We build sealed, oil-filled 1,600 kVA distribution transformers for outdoor use. We need a corrugated transformer tank for them; we fit the core, cover, bushings and oil ourselves.

1. Volume and cost: 300 tanks a year. This is a middle-priced product, so steel weight and welding hours matter.
2. Cooling: shed 15 kW without fans in 40 °C air, with the top oil at most 60 K above the air.
3. Sealing: the tank is filled to the cover at 20 °C and shut at no pressure. There is no expansion vessel and no gas cushion. It must take the oil's swelling and shrinking from −25 °C idle to full load at 40 °C. The relief valve in our cover opens at 30 kPa and must stay shut in normal service.
4. Tightness: no leak in 12 hours at 30 kPa.
5. Size: at most 2,200 mm long, 1,650 mm wide and 1,450 mm high. Empty mass at most 1,400 kg.
6. Core and coils: 2,000 kg, displacing about 220 litres. They need an opening of 1,100 × 620 mm and 1,000 mm of height. Their feet have four 32 mm locating holes, 820 mm apart lengthwise and 400 mm across.
7. Cover: flat, with M12 bolts and an 8 mm nitrile gasket. The squeeze must be 20 to 30%, however hard the fitter tightens.
8. Lifting: the complete unit weighs 4,300 kg and hangs from four plumb 12 mm wire rope slings under a spreader. We have edge guards for the ropes. Keep a factor of 1.5 against yield.
9. Base: M16 anchors, or rollers, on an 820 mm gauge both ways. Hauling hooks are of 20 mm bar.
10. Service: a low drain with shut-off and a G3/4 outlet, inside the fins' outline, leaving at most 15 mm of oil. Two M12 earthing points at opposite corners, with contact faces that stay bare.
11. Delivery: bare steel. We blast and paint.

---

**What the brief amounts to**

- Oil: the tank comes out at about 1,390 litres. Less 220 for core and coils, that is 1,170 litres.
- Hot: mean oil is taken as 0.8 × 60 K above 40 °C air, so 88 °C. Swelling is 0.00075 × 68 K × 1,170 = 60 litres, about 57 after the steel's own growth.
- Cold: 0.00075 × 45 K × 1,170 = 39 litres of shrinkage.
- Pressure: 30 kPa at the cover, about 40 kPa at the floor with the oil's head.
- Lift: 43 kN over four slings is 10.75 kN each.
- Allowed stress: yield over 1.5, so 157 MPa for S235 and 237 MPa for S355, but 230 MPa for the 18 mm side collars, since S355 over 16 mm yields at 345 MPa.

**Decisions**

1. **One skin cools and breathes.** A plain tank with bolted-on radiators could shed the heat, but stiff radiators need an expansion vessel or gas cushion for 57 litres, and both are ruled out. Walls folded into deep hollow fins do both jobs. There are 108 fins, 350 mm deep and 1,000 mm high: 108 × 2 × 0.35 × 1.0 = 75.6 m². At an assumed 4.7 W/m²K, 75.6 × 48 K × 4.7 = 17 kW.

2. **Fin faces soft enough to swell, short enough to survive.** The sheet is 1.5 mm S235 round a 6 mm oil gap.
   - An unsupported 350 mm face at 30 kPa would have 0.03 × 350² / (2 × 1.5²) = 817 MPa at its edges. So each face has a groove 205 mm from the root, 3 mm deep. Opposite grooves meet and are spot welded, leaving spans of 205 and 145 mm.
   - Treated as clamped strips, the faces give about 2 litres per kPa, or 60 litres at relief.
   - 2 mm sheet would give (1.5/2)³ of that, 25 litres, and add about 310 kg. It fails on both counts.
   - A second groove at 102 mm is only 1 mm deep. Its pair stays 4 mm apart, so the wide span can still draw in when cold. Grooves 2 mm deep would touch after roughly 30 of the 39 litres; these touch only after 30 × 4 / 2 = 60 litres.

3. **More fins at the ends than the tank is wide.** A plain box would take 28 fins a side and 16 an end: 88 fins, 61.6 m² and 13.9 kW, which is short. Fins 430 mm deep would restore the area, at 2,135 × 1,615 mm overall. That just fits, but it lengthens faces that already reach yield. Instead, four hollow wings extend the end walls to 1,420 mm, with 30 fins each. The sides keep 24. Seven fins at each corner get their oil through a wing.

4. **Wings that feed, drain and vent.** Each is a mitred frame of 80 × 40 × 4 mm channel, closed by the end wall and a 5 mm plate. The plate's edge at the tank meets only thin sheet, so an 8 × 55 mm stiffener backs it and leaves 25 mm for oil. A 21 mm deep notch in the tray's side drains the wing to its floor. A 6 mm hole in the collar vents its roof.

5. **A floor for pressure.** The tray spans about 740 mm each way between its sides and the base channels. As a clamped square, 0.308 × 0.04 × 740² / 8² = 105 MPa. A 6 mm plate would have 187 MPa. The long sides are bent up, which saves two long seams. Four 30 mm pins locate the core's feet over the channels.

6. **A lift that bypasses the thin walls.** Load goes from tray to collar through four 50 × 50 × 5 mm corner posts, four ribs between the side fins, and the wings.
   - Lugs above the rim would obstruct the cover, so 15 mm S355 hooks hang below it. Bending at the heel is 10,750 × 38 / (15 × 54² / 6) = 56 MPa.
   - The hooks twist the side collars, which are therefore 18 × 70 mm S355. The end collars are 8 mm S235.

7. **A gasket that can't be overtightened.** A 6 mm round loop inside the gasket and 6 mm stop bars outside it halt the cover: (8 − 6) / 8 = 25% squeeze. With stops on both sides of the bolts, the rim isn't curled. Its 46 holes are at 87 and 93 mm pitch. Cutting the 10 mm S355 rim as one frame would waste 70 kg from its middle, so it is four bars.

8. **Feet on the gauge.** Two 140 × 60 × 10 mm channels have 18 mm anchor holes at 820 mm both ways and 25 mm hauling holes. Gussets across their ends back the flanges over rollers.

9. **Small fittings out of harm's way.** The drain pipe runs out under the end fins; its cap ends 37 mm inside their tips. The valve's 18 mm bore sits 10 mm above the floor. The earth bosses are stainless, so their faces need no paint.

**How each family is made at 300 a year**

- Fin walls: folded from coil on a corrugating line, with ends pinched shut and grooves and dimples pressed. This asks for one pitch and one fin form per wall.
- Channels, posts, collars, rods, stops, drain pipe: sawn stock, drilled in jigs where needed.
- Tray: laser cut, then bent at a 10 mm inside radius.
- Rims, ribs, lugs, gussets, stiffeners, tray ends and wing plates: laser cut from stock plate. Lugs and gussets are tumbled.
- Retainer: one bent bar with a single bend radius.
- Pins, bosses, drain socket: turned.
- Bought: DN20 ball valve, G3/4 cap and bonded seal, M12 earth bolts and spring washers.

**Order of assembly**

1. Weld gussets to the base channels; add the tray and core pins.
2. Weld pipe and socket to the drain end. Fit both tray ends and the earth bosses.
3. Stand the posts on the floor; weld on the side and end collars.
4. Spot weld the fins' outer grooves on the loose walls, then weld on the tie rods.
5. Seam weld the side walls to tray and collar, lapping 10 mm.
6. Build the wings (arms, upright, stiffener, plate), fit them, then close them with the end walls.
7. Once the wall seams are finished, weld on ribs and lugs, then rims, retainer and stop bars.
8. Fit earth bolts, seal, valve and cap. Leak test.

**Check against the brief**

| Need | Verdict |
|---|---|
| 1. Cost | Not costed. 1,620 spot welds a tank are a large item. |
| 2. 15 kW at 60 K | To be tested; estimate 17 kW. |
| 3. Hot swelling | To be tested; 57 litres needed, about 60 available at relief. The margin is thin, and the fins' shut ends, which stiffen them, must be worked out before release; if they cost too much, fins must be added, since deeper ones would be stressed still further above yield. |
| 3. Cold shrinkage | To be tested; 39 litres needed, about 60 available before the inner grooves touch. |
| 4. Tightness | To be tested. |
| 5. Size | Met: 1,975 × 1,460 × 1,296 mm. |
| 5. Mass | Met: about 80 m² of sheet at 11.8 kg/m² is 940 kg; with 300 kg of frame, 1,240 kg. |
| 6. Core | Met: 1,234 × 694 mm clear between the corner posts, 1,148 mm high; 30 mm pins on the given spacing. |
| 7. Squeeze | Met for gaskets 7.5 to 8.5 mm thick: 25% at 8 mm, set by the stops. |
| 8. Lifting | Not met on unequal slings; a proof lift is still to be done. By hand, with four equal slings, the side collar has about 199 of 230 MPa and the ribs 115 of 157; on two diagonal slings these double to 398 and 230, which fails; the rim's stress from bolts and lift together isn't worked out. |
| 9. Base | Met: 820 mm both ways, 25 mm hauling holes. |
| 10. Drain | Met on the tank's floor: 10 mm of oil left, G3/4, inside the fins. A little more stays in the fins' lower ends, up to 22 mm deep at the wings. Whether your 15 mm covers these is still to be asked; if so, the lower wing arms must be notched. |
| 10. Earthing | Met: two M12 stainless bosses at opposite corners; 29 mm washers cover their 28 mm faces while you paint. |
| 11. Delivery | Met: bare steel. |

**Trade-offs, and risks I don't accept: the lift on two lugs, fin fatigue and filling**

- Elastic bending at the fin roots is 0.039 × 205² / (2 × 1.5²) = 364 MPa at the fins' feet, with the oil's head, above yield. The first leak test will leave a small set. Fatigue life is open: it must be worked out before release and needs a pressure-cycling test. If it is too short, the fins' spans must shrink and fins be added.
- The hooks hold the ropes 38 mm from the collar, under a rim that overhangs 45 mm. The ropes lean out round its edge, so the edge guards are compulsory, and the collar is twisted by a pull about 55 mm out. The tank must never hang from fewer than four lugs. Yet slightly unequal slings leave most of the weight on two, and the transformer could drop. Before release the side collars and ribs must be thickened, and the rim checked, until any two diagonal lugs can carry all 43 kN at 1.5 against yield; this will add some steel. The model doesn't have this change yet: its side collars and ribs are still the ones that fail on two lugs.
- The laps cover the lowest and highest 10 mm of each fin, and 25 mm at the wings. Some oil stays there after draining, and air would stay there after filling, so the tank must be filled inside a vacuum chamber; its thin walls can't take full vacuum on one side only. We have yet to ask whether you have such a chamber; without one, the fins' tops need vents.
- The earth bosses are reached from under the end fins.

design.py (build123d, millimetres) builds the pieces and their assembly, and ends with product, the parts list, where each made piece names the folder of its shop programs. Its other words: bodies: what moves as one, the first standing still; joins: how the copies of a body hold; joints: a tree, each at 0 in the pose drawn; holds_by: the pair that keeps a setting, or hand, or load; order: each copy with the way it comes from, and how far; show: about six seconds of the product at work; comes_out: pulls right out; part_of: the larger machine; carries: the load of its use; yearly: how many are made in a year; spec: the ratings, loads, sizes and flows of such a product.

FILE: design.py
"""Corrugated tank of a sealed, oil-immersed transformer, as welded: bare steel, without its cover."""

from build123d import *


# Tank body, over the outside of tray and collar
TANK_W, TANK_L = 740, 1260
PLATE = 8  # for 0.3 bar above the oil's head
SIDE_COLLAR_T, RIM_SEAT = 18, 10  # the side collar takes the twist of the lifting lugs
HALF_W, HALF_L = TANK_W / 2, TANK_L / 2
OPEN_X, OPEN_Y = HALF_W - RIM_SEAT, HALF_L - PLATE
DEBURR = 0.3  # cut edges that a hand meets are dressed with a flap disc; small pieces are tumbled

# Base channels on edge, their lower flanges drilled for M16 anchors on the standard 820 mm gauge
GAUGE, ANCHOR_D, ANCHOR_FROM_BACK = 820, 18, 32
BASE_H, BASE_LEG, BASE_WALL, BASE_L = 140, 60, 10, 920
BASE_Y = GAUGE / 2 - ANCHOR_FROM_BACK
HAUL_X, HAUL_D = 360, 25  # holes in the webs for hauling hooks
GUSSET_T, GUSSET_W, GUSSET_H = 8, 55, 130

# Bottom tray
TRAY_H, TRAY_BEND_R = 90, 10
FLOOR_Z = BASE_H + PLATE

# Fin walls, each folded from one strip; the ends of every fin are pinched shut and welded
SHEET, OIL_GAP, ROOT_R = 1.5, 6, 1.5
FIN_DEPTH, FIN_H = 350, 1000
SEAM, SEAM_GAP, PINCH = 3, 0.2, 8  # the weld fills what gap the jaws leave
LAP = 10  # the fins' ends lie on tray and collar, and the seam ties each straight to them
END_FINS, END_PITCH, END_WALL_L, SIDE_FINS, SIDE_PITCH = 30, 45, 1420, 24, 44
FIN_T = OIL_GAP + 2 * SHEET
FIN_BOTTOM = BASE_H + TRAY_H - LAP
FIN_MID, FIN_TOP = FIN_BOTTOM + FIN_H / 2, FIN_BOTTOM + FIN_H

# Two grooves stiffen each face of a fin, and a row of dimples each root strip
GROOVE_W, GROOVE_L, GROOVE_TAPER, INNER_GROOVE, OUTER_GROOVE = 42, 740, 70, 102, 205
DIMPLE_D, DIMPLE_H, DIMPLE_TAPER, DIMPLES, DIMPLE_PITCH = 18, 3, 45, 10, 104
# The outer grooves meet and are spot welded; the inner ones stay apart, so that the faces breathe with the oil
GROOVE_DEPTHS = {INNER_GROOVE: 1, OUTER_GROOVE: OIL_GAP / 2}

# Tie rods, which sink a little into the fins' noses as they are welded
ROD_D, ROD_SINK, END_ROD_L, MIDDLE_ROD_L = 8, 0.5, 1312, 1025
ROD_OUT = FIN_DEPTH + ROD_D / 2 - ROD_SINK
ROD_PITCH = (FIN_H - ROD_D) / 2
EDGE_ROD_Z = (FIN_MID - ROD_PITCH, FIN_MID + ROD_PITCH)

# Corner wings: a mitred frame of channel, closed by a plate and open to the oil
WING_W, WING_LEG, WING_WALL = 80, 40, 4
WING_L, WING_H, WING_SEAM = 360, 1030, 20
WING_PLATE_T = 5
STIFFENER_T, STIFFENER_W, STIFFENER_IN, STIFFENER_PLAY = 8, 55, 35, 1  # backs the plate at the wing's mouth
WING_Y = HALF_L - WING_W / 2
WING_PLATE_W = WING_L - WING_SEAM - SHEET
SIDE_WALL_L = TANK_L - 2 * WING_W

# Each wing drains through a notch in the tray's side and vents through a hole in the collar
WING_FLOOR, WING_ROOF = FIN_MID - WING_H / 2 + WING_WALL, FIN_MID + WING_H / 2 - WING_WALL
NOTCH_Y, NOTCH_W, NOTCH_R = 580, 40, 5
NOTCH_DEPTH = BASE_H + TRAY_H - WING_FLOOR
VENT_Y, VENT_D = 560, 6
VENT_Z = WING_ROOF - VENT_D / 2

# Collar and corner posts
COLLAR_H = 70
RIM_Z = FIN_TOP - LAP + COLLAR_H
COLLAR_Z = RIM_Z - COLLAR_H / 2
POST_LEG, POST_WALL, POST_DROP = 50, 5, 8
POST_L = RIM_Z - POST_DROP - FLOOR_Z  # the posts stand on the floor

# Rim, with ISO 273 holes for the cover's M12 bolts
RIM_W, RIM_T, RIM_CORNER_R = 55, 10, 10
BOLT_D, BOLT_OFFSET, END_BOLTS, SIDE_BOLTS = 14, 30, 10, 13
END_BOLT_PITCH = 2 * (OPEN_X + BOLT_OFFSET) / (END_BOLTS - 1)
SIDE_BOLT_PITCH = 2 * (OPEN_Y + BOLT_OFFSET) / (SIDE_BOLTS + 1)

# Retainer and stop bars: they stop the cover at 25% squeeze of an 8 mm gasket
STOP_D, STOP_OFFSET, STOP_OVERRUN = 6, 47, 22
STOP_Z = RIM_Z + RIM_T + STOP_D / 2
END_STOP_L, SIDE_STOP_L = 2 * (OPEN_X + STOP_OVERRUN), 2 * (OPEN_Y + STOP_OVERRUN)
RETAINER_R, RETAINER_GAP = 15, 1
RETAINER_X, RETAINER_Y = OPEN_X + STOP_D / 2, OPEN_Y + STOP_D / 2

# Lifting lugs: hooks, open below, for 12 mm wire rope slings under a spreader
LUG_Y, LUG_T, LUG_H, LUG_REACH, LUG_NOSE_R = 425, 15, 54, 70, 26
THROAT_X, THROAT_W, THROAT_DROP, TIP_DROP, TIP_R = 38, 20, 22, 44, 10

# Collar ribs run down between the fins
RIB_Y, RIB_T, RIB_W, RIB_L = 220, 8, 36, 1115
RIB_CLEAR, RIB_CLEAR_L, RIB_CLEAR_R = 7, FIN_H + 2 * LAP, 5  # clears the wall's dimples and seams

# Pins for the core's feet; the core's top is bolted to the cover
PIN_X, PIN_D, PIN_H, PIN_LEAD = 200, 30, 40, 6

# Earth bosses, tapped M12 for a cable lug
EARTH_X, EARTH_Z, BOSS_D, BOSS_H, EDGE = 280, BASE_H + 35, 30, 35, 1
EARTH_M, EARTH_PITCH, EARTH_CORE, EARTH_THREAD, EARTH_DRILL = 12, 1.75, 10.2, 21, 27
EARTH_BOLT_L, WASHER_T = 20, 3

# Drain: a DN25 pipe out under the fins, its socket G3/4 to ISO 228, and a bought seal, ball valve and cap
G34, G34_PITCH, G34_CORE = 26.44, 1.814, 24.55
PIPE_D, PIPE_WALL, PIPE_L, DRAIN_HOLE = 33.7, 3.2, 200, 34
SOCKET_D, SOCKET_L, SOCKET_THREAD, SPIGOT_D, SPIGOT_L = 38, 50, 20, 27, 5
DRAIN_Z, SOCKET_Y = FLOOR_Z + 19, -OPEN_Y - PIPE_L
VALVE_L, VALVE_AF, VALVE_STUB, VALVE_BORE, VALVE_NECK, BALL_D, STEM_D = 48, 36, 16, 18, 30, 30, 10
SEAL_D, SEAL_BORE, SEAL_T = 35, 27, 2.5
VALVE_Y = SOCKET_Y - SOCKET_L - SEAL_T - VALVE_L / 2
CAP_AF, CAP_H, CAP_THREAD = 32, 14, 10
OUTLET_Y = VALVE_Y - VALVE_L / 2 - VALVE_STUB

FROM_X, FROM_Y = (Align.MIN, Align.CENTER), (Align.CENTER, Align.MIN)


def fold_section(gap, skin):
    """Across one fold: a round nose, two faces and the bends at their roots."""
    half, bend = gap / 2 + skin, ROOT_R + SHEET - skin
    with BuildSketch() as section:
        with BuildLine():
            root = JernArc((half + bend, skin), (-1, 0), bend, -90)
            face = Line(root @ 1, (half, FIN_DEPTH - SHEET - gap / 2))
            mirror(about=Plane.YZ)
            JernArc(face @ 1, (0, 1), half, 180)
            Line(root @ 0, (-half - bend, skin))
        make_face()
    return section.sketch


def fin_form(skin):
    """All within one side of a fin's sheet: skin 0 gives the oil's room, SHEET the outside."""
    wide, shut, seam_z = fold_section(OIL_GAP, skin), fold_section(SEAM_GAP, skin), FIN_H / 2 - SEAM
    with BuildPart() as form:
        extrude(wide, seam_z - PINCH, dir=(0, 0, 1))
        loft([Pos(Z=seam_z - PINCH) * wide, Pos(Z=seam_z) * shut], ruled=True)
        if skin:
            extrude(Pos(Z=seam_z) * shut, SEAM, dir=(0, 0, 1))
        mirror(about=Plane.XY)
        for side in (-1, 1):
            for y, depth in GROOVE_DEPTHS.items():
                with BuildSketch(Plane((side * (OIL_GAP / 2 + skin), y, 0), x_dir=(0, 0, 1), z_dir=(-side, 0, 0))):
                    SlotOverall(GROOVE_L, GROOVE_W)
                extrude(amount=depth, taper=GROOVE_TAPER, mode=Mode.SUBTRACT)
    return form.part


def fin_wall(length, fins, pitch):
    """A folded wall about the middle of its oil side, with hollow fins toward +y."""
    with BuildPart() as wall:
        with BuildSketch(Plane.XZ):
            Rectangle(length, FIN_H)
        extrude(amount=-SHEET)
        for skin, mode in ((SHEET, Mode.ADD), (0, Mode.SUBTRACT)):
            with BuildSketch(Plane.ZX.offset(skin)), GridLocations(DIMPLE_PITCH, pitch, DIMPLES, fins - 1):
                Circle((DIMPLE_D + skin) / 2)
            extrude(amount=DIMPLE_H, taper=DIMPLE_TAPER, mode=mode)
            fin = fin_form(skin)
            with GridLocations(pitch, 0, fins, 1):
                add(fin, mode=mode)
        with BuildSketch(Plane.YZ), Locations((ROD_OUT, 0)), GridLocations(0, ROD_PITCH, 1, 3):
            Circle(ROD_D / 2)
        extrude(amount=length / 2, both=True, mode=Mode.SUBTRACT)
    return wall.part


def channel(length, width, leg, wall):
    """A channel along x, lying on its back; no root radii or flange taper"""
    with BuildPart() as bar:
        with BuildSketch(Plane.YZ):
            Rectangle(width, leg, align=FROM_Y)
            with Locations((0, wall)):
                Rectangle(width - 2 * wall, leg, align=FROM_Y, mode=Mode.SUBTRACT)
        extrude(amount=length / 2, both=True)
    return bar.part


def rod(diameter, length):
    with BuildPart() as bar:
        with BuildSketch(Plane.YZ):
            Circle(diameter / 2)
        extrude(amount=length / 2, both=True)
    return bar.part


def collar_bar(length, thickness):
    with BuildPart() as bar:
        with BuildSketch(Plane.YZ):
            Rectangle(thickness, COLLAR_H)
        extrude(amount=length / 2, both=True)
    return bar.part


def make_base_channel():
    with BuildPart() as base:
        add(channel(BASE_L, BASE_H, BASE_LEG, BASE_WALL))
        chamfer(base.edges().filter_by(Plane.YZ), DEBURR)
        with BuildSketch(Plane.XZ), Locations((0, ANCHOR_FROM_BACK)), GridLocations(GAUGE, 0, 2, 1):
            Circle(ANCHOR_D / 2)
        extrude(amount=-BASE_H / 2, mode=Mode.SUBTRACT)
        with GridLocations(2 * HAUL_X, 0, 2, 1):
            Hole(HAUL_D / 2)
    return base.part


def make_base_gusset():
    """Lies across the channel's sawn end, and backs its flange where that stands on a roller or shim."""
    with BuildPart() as gusset:
        with BuildSketch():
            Rectangle(GUSSET_H, GUSSET_W, align=FROM_Y)
        extrude(amount=GUSSET_T / 2, both=True)
    return gusset.part


def make_tray():
    with BuildPart() as tray:
        with BuildSketch(Plane.XZ) as section:
            Rectangle(TANK_W, TRAY_H, align=FROM_Y)
            with Locations((0, PLATE)):
                Rectangle(TANK_W - 2 * PLATE, TRAY_H, align=FROM_Y, mode=Mode.SUBTRACT)
            fillet(section.vertices().group_by(Axis.Y)[1], TRAY_BEND_R)
            fillet(section.vertices().group_by(Axis.Y)[0], TRAY_BEND_R + PLATE)
        extrude(amount=OPEN_Y, both=True)
        with BuildSketch(Plane.YZ), Locations((0, TRAY_H)), GridLocations(2 * NOTCH_Y, 0, 2, 1):
            RectangleRounded(NOTCH_W, 2 * NOTCH_DEPTH, NOTCH_R)
        extrude(amount=HALF_W, both=True, mode=Mode.SUBTRACT)
    return tray.part


def make_tray_end():
    with BuildPart() as end:
        with BuildSketch() as outline:
            Rectangle(TANK_W, TRAY_H, align=FROM_Y)
            fillet(outline.vertices().group_by(Axis.Y)[0], TRAY_BEND_R + PLATE)
        extrude(amount=PLATE)
        chamfer(end.edges().filter_by(Plane.XY), DEBURR)
    return end.part


def make_drain_end():
    with BuildPart() as end:
        add(make_tray_end())
        with Locations((0, DRAIN_Z - BASE_H)):
            Hole(DRAIN_HOLE / 2)
    return end.part


def make_corner_post():
    with BuildPart() as post:
        with BuildSketch():
            Rectangle(POST_LEG, POST_WALL, align=Align.MIN)
            Rectangle(POST_WALL, POST_LEG, align=Align.MIN)
        extrude(amount=POST_L)
    return post.part


def make_side_collar():
    with BuildPart() as collar:
        add(collar_bar(2 * OPEN_Y, SIDE_COLLAR_T))
        with Locations(Plane.XZ), Locations((0, VENT_Z - COLLAR_Z)), GridLocations(2 * VENT_Y, 0, 2, 1):
            Hole(VENT_D / 2)
    return collar.part


def make_end_collar():
    return collar_bar(TANK_W, PLATE)


def make_side_fin_wall():
    return fin_wall(SIDE_WALL_L, SIDE_FINS, SIDE_PITCH)


def make_end_fin_wall():
    return fin_wall(END_WALL_L, END_FINS, END_PITCH)


def make_end_rod():
    return rod(ROD_D, END_ROD_L)


def make_side_rod():
    return rod(ROD_D, SIDE_WALL_L)


def make_middle_rod():
    return rod(ROD_D, MIDDLE_ROD_L)


def make_wing_arm():
    with BuildPart() as arm:
        add(channel(WING_L, WING_W, WING_LEG, WING_WALL))
        split(bisect_by=Plane((WING_L / 2, 0, 0), z_dir=(-1, 0, -1)))
    return arm.part


def make_wing_upright():
    with BuildPart() as upright:
        add(channel(WING_H, WING_W, WING_LEG, WING_WALL))
        for side in (-1, 1):
            split(bisect_by=Plane((side * WING_H / 2, 0, 0), z_dir=(-side, 0, -1)))
        chamfer(upright.edges().filter_by(lambda edge: not edge.is_interior), DEBURR)
    return upright.part


def make_wing_plate():
    with BuildPart() as plate:
        with BuildSketch():
            Rectangle(WING_PLATE_W, FIN_H, align=FROM_X)
        extrude(amount=WING_PLATE_T / 2, both=True)
        chamfer(plate.edges(), DEBURR)
    return plate.part


def make_wing_stiffener():
    """Its notched ends hook behind the flanges of the arms."""
    with BuildPart() as stiffener:
        with BuildSketch():
            Rectangle(WING_H - 2 * (WING_LEG + STIFFENER_PLAY), STIFFENER_W, align=FROM_Y)
            with Locations((0, WING_WALL)):
                Rectangle(WING_H - 2 * (WING_WALL + STIFFENER_PLAY), STIFFENER_W - WING_WALL, align=FROM_Y)
        extrude(amount=STIFFENER_T / 2, both=True)
    return stiffener.part


def make_side_rim():
    with BuildPart() as rim:
        with BuildSketch():
            Rectangle(2 * OPEN_Y, RIM_W, align=FROM_Y)
        extrude(amount=RIM_T)
        with Locations((0, BOLT_OFFSET)), GridLocations(SIDE_BOLT_PITCH, 0, SIDE_BOLTS, 1):
            Hole(BOLT_D / 2)
        chamfer(rim.edges().filter_by(Plane.XY), DEBURR)
    return rim.part


def make_end_rim():
    with BuildPart() as rim:
        with BuildSketch() as outline:
            Rectangle(2 * (OPEN_X + RIM_W), RIM_W, align=FROM_Y)
            fillet(outline.vertices().group_by(Axis.Y)[-1], RIM_CORNER_R)
        extrude(amount=RIM_T)
        with Locations((0, BOLT_OFFSET)), GridLocations(END_BOLT_PITCH, 0, END_BOLTS, 1):
            Hole(BOLT_D / 2)
        chamfer(rim.edges().filter_by(Plane.XY), DEBURR)
    return rim.part


def make_gasket_retainer():
    with BuildPart() as retainer:
        with BuildLine():
            FilletPolyline((RETAINER_X, RETAINER_GAP), (RETAINER_X, RETAINER_Y), (-RETAINER_X, RETAINER_Y),
                           (-RETAINER_X, -RETAINER_Y), (RETAINER_X, -RETAINER_Y), (RETAINER_X, 0), radius=RETAINER_R)
        with BuildSketch(Plane((RETAINER_X, RETAINER_GAP, 0), z_dir=(0, 1, 0))):
            Circle(STOP_D / 2)
        sweep()
    return retainer.part


def make_side_stop():
    return rod(STOP_D, SIDE_STOP_L)


def make_end_stop():
    return rod(STOP_D, END_STOP_L)


def make_lifting_lug():
    """Hangs from the corner of collar and rim."""
    with BuildPart() as lug:
        with BuildSketch() as outline:
            Rectangle(THROAT_X, LUG_H, align=(Align.MIN, Align.MAX))
            Rectangle(LUG_REACH, TIP_DROP, align=(Align.MIN, Align.MAX))
            with Locations((THROAT_X, -LUG_H)):
                SlotOverall(2 * (LUG_H - THROAT_DROP), THROAT_W, rotation=90, mode=Mode.SUBTRACT)
            fillet(outline.vertices().sort_by_distance((LUG_REACH, 0))[0], LUG_NOSE_R)
            heel, tip = outline.vertices().group_by(Axis.Y)[:2]
            fillet([heel.sort_by(Axis.X)[-1], *tip], TIP_R)
        extrude(amount=LUG_T / 2, both=True)
    return lug.part


def make_collar_rib():
    """Hangs from the corner of collar and rim, and ties them to the tray."""
    with BuildPart() as rib:
        with BuildSketch():
            Rectangle(RIB_W, RIB_L, align=(Align.MIN, Align.MAX))
            with Locations((0, FIN_MID - RIM_Z)):
                RectangleRounded(2 * RIB_CLEAR, RIB_CLEAR_L, RIB_CLEAR_R, mode=Mode.SUBTRACT)
        extrude(amount=RIB_T / 2, both=True)
    return rib.part


def make_core_pin():
    with BuildPart() as pin:
        with BuildSketch():
            Circle(PIN_D / 2)
        extrude(amount=PIN_H)
        chamfer(pin.edges().sort_by(Axis.Z)[-1], PIN_LEAD)
    return pin.part


def make_earth_boss():
    with BuildPart() as boss:
        with BuildSketch():
            Circle(BOSS_D / 2)
        extrude(amount=BOSS_H)
        chamfer(boss.edges().sort_by(Axis.Z)[-1], EDGE)
        with Locations((0, 0, BOSS_H)):
            CounterBoreHole(EARTH_CORE / 2, EARTH_M / 2, EARTH_THREAD, EARTH_DRILL)
    return boss.part


def make_drain_pipe():
    with BuildPart() as pipe:
        with BuildSketch():
            Circle(PIPE_D / 2)
            Circle(PIPE_D / 2 - PIPE_WALL, mode=Mode.SUBTRACT)
        extrude(amount=PIPE_L / 2, both=True)
    return pipe.part


def make_drain_socket():
    with BuildPart() as socket:
        with BuildSketch():
            Circle(SOCKET_D / 2)
        extrude(amount=SOCKET_L)
        chamfer(socket.edges().sort_by(Axis.Z)[-1], EDGE)
        with BuildSketch():
            Circle(SPIGOT_D / 2)
        extrude(amount=-SPIGOT_L)
        chamfer(socket.edges().sort_by(Axis.Z)[0], EDGE / 2)
        with Locations((0, 0, SOCKET_L)):
            CounterBoreHole(G34_CORE / 2, G34 / 2, SOCKET_THREAD)
    return socket.part


def make_drain_seal():
    with BuildPart() as seal:
        with BuildSketch():
            Circle(SEAL_D / 2)
            Circle(SEAL_BORE / 2, mode=Mode.SUBTRACT)
        extrude(amount=SEAL_T)
    return seal.part


def make_drain_valve():
    with BuildPart() as valve:
        with BuildSketch(Plane.XZ):
            RegularPolygon(VALVE_AF / 2, 6, major_radius=False)
        extrude(amount=VALVE_L / 2, both=True)
        Cylinder(G34 / 2, VALVE_L + 2 * VALVE_STUB, rotation=(90, 0, 0))
        with BuildSketch():
            Circle(STEM_D)
        extrude(amount=VALVE_NECK)
        with Locations((0, 0, VALVE_NECK)):
            Hole(STEM_D / 2, VALVE_NECK)
        with Locations(Plane.XZ):
            Hole(VALVE_BORE / 2)
        Sphere(BALL_D / 2, mode=Mode.SUBTRACT)
    return valve.part


def make_valve_ball():
    """Ball, stem and tee handle, shut."""
    with BuildPart() as ball:
        Sphere(BALL_D / 2 - 0.05, rotation=(0, 0, 90))
        with BuildSketch():
            Circle(STEM_D / 2 - 0.05)
        extrude(amount=VALVE_NECK + 1)
        with BuildSketch(Plane.XY.offset(VALVE_NECK + 1)):
            SlotOverall(60, 14)
        extrude(amount=12)
        with Locations(Plane.YZ):
            Hole(VALVE_BORE / 2)
    return ball.part


def make_drain_cap():
    with BuildPart() as cap:
        with BuildSketch():
            RegularPolygon(CAP_AF / 2, 6, major_radius=False)
        extrude(amount=CAP_H)
        with BuildSketch():
            Circle(G34 / 2)
        extrude(amount=CAP_THREAD, mode=Mode.SUBTRACT)
    return cap.part


def make_earth_bolt():
    with BuildPart() as bolt:
        with BuildSketch():
            RegularPolygon(18 / 2, 6, major_radius=False)
        extrude(amount=7.5)
        with BuildSketch():
            Circle(EARTH_M / 2)
        extrude(amount=-EARTH_BOLT_L)
    return bolt.part


def make_earth_washer():
    """A conical spring washer, pressed flat."""
    with BuildPart() as washer:
        with BuildSketch():
            Circle(29 / 2)
            Circle(13 / 2, mode=Mode.SUBTRACT)
        extrude(amount=WASHER_T)
    return washer.part


def two(piece, x, y, *levels, turn=(0, 0, 0)):
    """Copies at each level on one wall, then on the opposite wall."""
    return [Rot(Z=half) * Location((x, y, z), turn) * piece for half in (0, 180) for z in levels]


def four(piece, x, y, z, turn=(0, 0, 0)):
    """A copy toward each corner, anticlockwise from +x -y."""
    return [Rot(Z=half) * Location((x, side * y, z), turn) * piece for half in (0, 180) for side in (-1, 1)]


if __name__ == "__main__":
    arm, post, stiffener, gusset = make_wing_arm(), make_corner_post(), make_wing_stiffener(), make_base_gusset()
    gusset_places = [Rot(Z=half) * Pos(side * (BASE_L + GUSSET_T) / 2, BASE_Y, BASE_H / 2) * Rot(Y=90)
                     for half in (0, 180) for side in (-1, 1)]
    post_places = [Rot(Z=half) * Pos(HALF_W - SIDE_COLLAR_T, y, FLOOR_Z) * Rot(Z=turn)
                   for half in (0, 180) for y, turn in ((-OPEN_Y, 90), (OPEN_Y, 180))]
    stiffener_places = [Rot(Z=half) * Pos(HALF_W + STIFFENER_IN, side * SIDE_WALL_L / 2, FIN_MID) * Rot(turn, 90, 0)
                        for half in (0, 180) for side, turn in ((-1, 180), (1, 0))]
    assembly = Compound(children=[
        *two(make_base_channel(), 0, BASE_Y, BASE_H / 2, turn=(-90, 0, 0)),  # Base channel
        *[place * gusset for place in gusset_places],  # Base gusset
        Location((0, 0, BASE_H)) * make_tray(),  # Tray-1
        Location((0, HALF_L, BASE_H), (90, 0, 0)) * make_tray_end(),  # Tray end-1
        Location((0, -OPEN_Y, BASE_H), (90, 0, 0)) * make_drain_end(),  # Drain end-1
        *four(make_core_pin(), PIN_X, GAUGE / 2, FLOOR_Z),  # Core pin
        *[place * post for place in post_places],  # Corner post
        *two(make_side_collar(), HALF_W - SIDE_COLLAR_T / 2, 0, COLLAR_Z, turn=(0, 0, 90)),  # Side collar
        *two(make_end_collar(), 0, OPEN_Y + PLATE / 2, COLLAR_Z),  # End collar
        *two(make_side_fin_wall(), HALF_W, 0, FIN_MID, turn=(0, 0, -90)),  # Side fin wall
        *two(make_end_fin_wall(), 0, HALF_L, FIN_MID),  # End fin wall
        *two(make_side_rod(), HALF_W + ROD_OUT, 0, *EDGE_ROD_Z, turn=(0, 0, 90)),  # Side rod
        *two(make_middle_rod(), HALF_W + ROD_OUT, 0, FIN_MID, turn=(0, 0, 90)),  # Middle rod
        *two(make_end_rod(), 0, HALF_L + ROD_OUT, FIN_MID, *EDGE_ROD_Z),  # End rod
        *four(arm, HALF_W + WING_L / 2, WING_Y, FIN_MID - WING_H / 2),  # Wing arm
        *four(arm, HALF_W + WING_L / 2, WING_Y, FIN_MID + WING_H / 2, turn=(180, 0, 0)),  # Wing arm
        *four(make_wing_upright(), HALF_W + WING_L, WING_Y, FIN_MID, turn=(0, -90, 0)),  # Wing upright
        *four(make_wing_plate(), HALF_W + SHEET, (SIDE_WALL_L - WING_PLATE_T) / 2, FIN_MID, turn=(90, 0, 0)),  # Wing plate
        *[place * stiffener for place in stiffener_places],  # Wing stiffener
        *two(make_side_rim(), OPEN_X, 0, RIM_Z, turn=(0, 0, -90)),  # Side rim
        *two(make_end_rim(), 0, OPEN_Y, RIM_Z),  # End rim
        Location((0, 0, STOP_Z)) * make_gasket_retainer(),  # Gasket retainer-1
        *two(make_side_stop(), OPEN_X + STOP_OFFSET, 0, STOP_Z, turn=(0, 0, 90)),  # Side stop
        *two(make_end_stop(), 0, OPEN_Y + STOP_OFFSET, STOP_Z),  # End stop
        *four(make_lifting_lug(), HALF_W, LUG_Y, RIM_Z, turn=(90, 0, 0)),  # Lifting lug
        *four(make_collar_rib(), HALF_W, RIB_Y, RIM_Z, turn=(90, 0, 0)),  # Collar rib
        *two(make_earth_boss(), EARTH_X, HALF_L, EARTH_Z, turn=(-90, 0, 0)),  # Earth boss
        *two(make_earth_washer(), EARTH_X, HALF_L + BOSS_H, EARTH_Z, turn=(-90, 0, 0)),  # Earth washer
        *two(make_earth_bolt(), EARTH_X, HALF_L + BOSS_H + WASHER_T, EARTH_Z, turn=(-90, 0, 0)),  # Earth bolt
        Location((0, SOCKET_Y + PIPE_L / 2, DRAIN_Z), (90, 0, 0)) * make_drain_pipe(),  # Drain pipe-1
        Location((0, SOCKET_Y, DRAIN_Z), (90, 0, 0)) * make_drain_socket(),  # Drain socket-1
        Location((0, SOCKET_Y - SOCKET_L, DRAIN_Z), (90, 0, 0)) * make_drain_seal(),  # Drain seal-1
        Location((0, VALVE_Y, DRAIN_Z), (0, 90, 0)) * make_drain_valve(),  # Drain valve-1
        Location((0, VALVE_Y, DRAIN_Z), (0, 90, 0)) * make_valve_ball(),  # Valve ball-1
        Location((0, OUTLET_Y + CAP_THREAD, DRAIN_Z), (90, 0, 0)) * make_drain_cap(),  # Drain cap-1
    ])


def made(material, finish, *names):
    return {name: {"folder": name.lower().replace(" ", "_"), "material": material, "finish": finish} for name in names}


def copies(name, last, first=1):
    return [f"{name}-{n}" for n in range(first, last + 1)]


def welds(copy, *others):
    return [[other, copy, "weld"] for other in others]


def put(way, *names, travel=100):
    return {"put": names, "from": way, "travel": travel}


UP = (0, 0, 1)
SIDE_WAY, END_WAY = {1: (1, 0, 0), 2: (-1, 0, 0)}, {1: (0, 1, 0), 2: (0, -1, 0)}
TRAY_ENDS = {1: "Tray end-1", 2: "Drain end-1"}
CORNERS = {1: (1, 2), 2: (1, 1), 3: (2, 1), 4: (2, 2)}  # the side and the end that meet there

# MIG welds, continuous on the vessel and stitched on the stop bars
# The outer grooves are spot welded every 50 mm on the loose wall, by long electrode arms that reach between the fins
# The top and bottom seams take in the pinched end of each fin, and fill the cusp between its root bends
# No beads or nuggets are drawn; the retainer's butt weld and the ends of seams round corners go unlisted
joins = []
for n in (1, 2):
    joins += welds("Tray-1", f"Base channel-{n}", TRAY_ENDS[n], f"Side fin wall-{n}")
    joins += welds(f"Base channel-{n}", *copies("Base gusset", 2 * n, 2 * n - 1))
    joins += welds(TRAY_ENDS[n], f"Earth boss-{n}", f"End fin wall-{n}")
    joins += welds(f"Side fin wall-{n}", f"Side collar-{n}", f"Middle rod-{n}", *copies("Side rod", 2 * n, 2 * n - 1))
    joins += welds(f"End fin wall-{n}", f"End collar-{n}", *copies("End rod", 3 * n, 3 * n - 2))
    joins += welds(f"Side rim-{n}", f"Side collar-{n}", f"Side stop-{n}", "Gasket retainer-1", *copies("End rim", 2))
    joins += welds(f"End rim-{n}", f"End collar-{n}", f"End stop-{n}", "Gasket retainer-1")
    joins += welds(f"Side collar-{n}", *copies("End collar", 2))
for n, (side, end) in CORNERS.items():
    wing_frame = f"Wing upright-{n}", f"Wing arm-{n}", f"Wing arm-{n + 4}"
    joins += welds("Tray-1", f"Core pin-{n}", f"Wing arm-{n}", f"Corner post-{n}", f"Collar rib-{n}")
    joins += welds(f"Corner post-{n}", TRAY_ENDS[end], f"Side collar-{side}", f"End collar-{end}")
    joins += welds(*wing_frame, *copies("Side rod", 2 * side, 2 * side - 1))
    joins += welds(f"End fin wall-{end}", *wing_frame)
    joins += welds(f"Wing plate-{n}", f"Side fin wall-{side}", *wing_frame)
    joins += welds(f"Wing stiffener-{n}", f"Wing plate-{n}", *wing_frame[1:])
    joins += welds(f"Side collar-{side}", f"Wing arm-{n + 4}", f"Lifting lug-{n}", f"Collar rib-{n}")
    joins += welds(f"Side rim-{side}", f"Lifting lug-{n}", f"Collar rib-{n}")
joins += welds("Drain pipe-1", "Drain end-1", "Drain socket-1")

order = [{"put": copies("Base channel", 2)},
         *[put(way, *copies("Base gusset", 2 * n, 2 * n - 1)) for n, way in END_WAY.items()],
         put(UP, "Tray-1"), put(UP, *copies("Core pin", 4), travel=200)]
steps = [{"put": ["Drain end-1"]}, put(END_WAY[2], "Drain pipe-1"), put(END_WAY[2], "Drain socket-1")]
order += [{"group": "drain", "steps": steps}, put(END_WAY[2], "@drain"), put(END_WAY[1], "Tray end-1"),
          *[put(way, f"Earth boss-{n}") for n, way in END_WAY.items()],
          put(UP, *copies("Corner post", 4)), put(UP, *copies("Side collar", 2)), put(UP, *copies("End collar", 2))]
for n, way in SIDE_WAY.items():
    steps = [{"put": [f"Side fin wall-{n}"]}, put(way, f"Middle rod-{n}", *copies("Side rod", 2 * n, 2 * n - 1))]
    order += [{"group": f"side {n}", "steps": steps}, put(way, f"@side {n}", travel=200)]
for n, (side, end) in CORNERS.items():
    steps = [{"put": [f"Wing arm-{n}", f"Wing arm-{n + 4}"]}, put(SIDE_WAY[side], f"Wing upright-{n}"),
             put(SIDE_WAY[3 - side], f"Wing stiffener-{n}"), put(END_WAY[3 - end], f"Wing plate-{n}")]
    order += [{"group": f"wing {n}", "steps": steps}, put(END_WAY[end], f"@wing {n}", travel=200)]
for n, way in END_WAY.items():
    steps = [{"put": [f"End fin wall-{n}"]}, put(way, *copies("End rod", 3 * n, 3 * n - 2))]
    order += [{"group": f"end {n}", "steps": steps}, put(way, f"@end {n}")]
# Lugs and ribs go on once the seam that runs beneath them is welded; they are filleted along both faces
for n, way in SIDE_WAY.items():
    order += [{"put": copies("Collar rib", 2 * n, 2 * n - 1), "path": [Vector(way) * RIB_W, Vector(UP) * (RIB_L + RIB_W)]}]
order += [put(UP, *copies("Lifting lug", 4)), put(UP, *copies("Side rim", 2)),
          put(UP, *copies("End rim", 2)), put(UP, "Gasket retainer-1", *copies("Side stop", 2), *copies("End stop", 2))]
for n, way in END_WAY.items():
    order += [put(way, f"Earth washer-{n}", travel=400), put(way, f"Earth bolt-{n}", travel=400)]
order += [put(END_WAY[2], "Drain seal-1", travel=400), put(END_WAY[2], "Drain valve-1", "Valve ball-1", travel=400),
          put(END_WAY[2], "Drain cap-1", travel=400)]

# The colour of bare steel, and no coat; the blasting and painting that precede service are left out
BARE = "#7c7975 steel"
VALVE = {"bought": "ball valve DN20 PN16, G3/4 male ends, tee handle", "material": "brass CW617N", "finish": "brass"}
PIPE_THREAD = {"d": G34, "pitch": G34_PITCH}
# The tank runs full, under a plain cover with a relief valve: the fins take up the swell of its 1170 litres of oil
RELIEF_BAR = 0.3
CORE_N, OIL_N, UNIT_N = 20000, 10000, 43000  # weights of core and coils, oil, and the whole transformer

product = {
    "name": "Corrugated transformer tank",
    "part_of": "oil-immersed distribution transformer",
    "yearly": 300,
    "pieces": {
        **made("mild steel S235", BARE, "Side fin wall", "End fin wall"),
        **made("mild steel S235", BARE, "Base channel", "Base gusset", "Tray", "Tray end", "Drain end", "Core pin",
               "Corner post", "End collar", "Collar rib", "Wing arm", "Wing upright", "Wing plate", "Wing stiffener",
               "Drain pipe", "Drain socket"),
        **made("mild steel S235", "steel", "Side rod", "Middle rod", "End rod", "Gasket retainer", "Side stop", "End stop"),
        **made("structural steel S355", BARE, "Side collar", "Lifting lug"),
        **made("structural steel S355", "steel", "Side rim", "End rim"),
        **made("stainless steel 304", "stainless steel", "Earth boss"),
        "Earth washer": {"bought": "conical spring washer DIN 6796 M12", "material": "stainless spring steel 301",
                         "finish": "stainless steel", "grams": 12},
        "Earth bolt": {"bought": "ISO4017 M12x20", "finish": "stainless steel"},
        "Drain seal": {"bought": "bonded seal G3/4, stainless ring with NBR lip", "material": "stainless steel 316",
                       "finish": "stainless steel", "grams": 6},
        "Drain valve": {**VALVE, "grams": 220, "threads": [
            {**PIPE_THREAD, "male": True, "from": [0, side * VALVE_L / 2, 0], "to": [0, side * (VALVE_L / 2 + VALVE_STUB), 0]}
            for side in (-1, 1)]},
        "Valve ball": {**VALVE, "grams": 80},
        "Drain cap": {"bought": "hexagon cap G3/4 with NBR seal", "material": "brass CW617N", "finish": "brass", "grams": 55,
                      "threads": [{**PIPE_THREAD, "male": False, "from": [0, 0, 0], "to": [0, 0, CAP_THREAD]}]},
    },
    "bodies": {"tank": [], "ball": ["Valve ball-1"], "cap": ["Drain cap-1"]},
    "joins": joins,
    "joints": [
        {"name": "drain", "type": "hinge", "on": "tank", "moves": "ball", "at": [0, VALVE_Y, DRAIN_Z], "axis": SIDE_WAY[1],
         "range": [0, 90], "holds_by": ["Drain valve-1", "Valve ball-1"]},
        # The cap is held by tightening on its own seal, which is not drawn
        {"name": "cap", "type": "screw", "on": "tank", "moves": "cap", "at": [0, OUTLET_Y, DRAIN_Z], "axis": END_WAY[2],
         "pitch": G34_PITCH, "range": [0, 2520], "comes_out": True},
    ],
    "order": order,
    "show": [{"move": {"cap": 2520}, "seconds": 1.5}, {"move": {"drain": 90}, "seconds": 1.5},
             {"move": {"drain": 0}, "seconds": 1.5}, {"move": {"cap": 0}, "seconds": 1.5}],
    # The core's feet bear on the floor round the pins, which only locate them
    "carries": [{"on": copies("Core pin", 4), "newtons": CORE_N}, {"on": ["Tray-1"], "newtons": OIL_N}],
    "spec": {
        "size": [TANK_W + 2 * WING_L, TANK_L + 2 * (FIN_DEPTH + ROD_D), RIM_Z + RIM_T + STOP_D],
        "use": "outdoor", "celsius": [-25, 100],
        # Ratings of the 1600 kVA transformer that it houses: volts on the high side, amps and ka on the low
        "volts": 10000, "amps": 2309, "hz": 50, "ka": 38.5, "bil_kv": 75, "watts_lost": 15000, "cooling": "ONAN",
        "mates": [["Drain socket-1", "G3/4"], ["Earth boss-1", "M12"], ["Earth boss-2", "M12"],
                  ["Earth bolt-1", "stud M12"], ["Base channel-1", f"holes {GAUGE}"]],
        # All four lugs are loaded alike, and the pressure acts on every wall
        "loads": [{"on": "Lifting lug-1", "newtons": UNIT_N / 4, "way": UP},
                  *[{"in": wall, "bar": RELIEF_BAR} for wall in ("Tray-1", "Side fin wall-1")]],
        "flows": [{"of": "mineral oil", "bar": RELIEF_BAR, "in": [0, -HALF_L, DRAIN_Z], "out": [0, OUTLET_Y + 3, DRAIN_Z],
                   "open": {"drain": 90}, "shut": {"drain": 0}, "bore": 15}],
    },
}
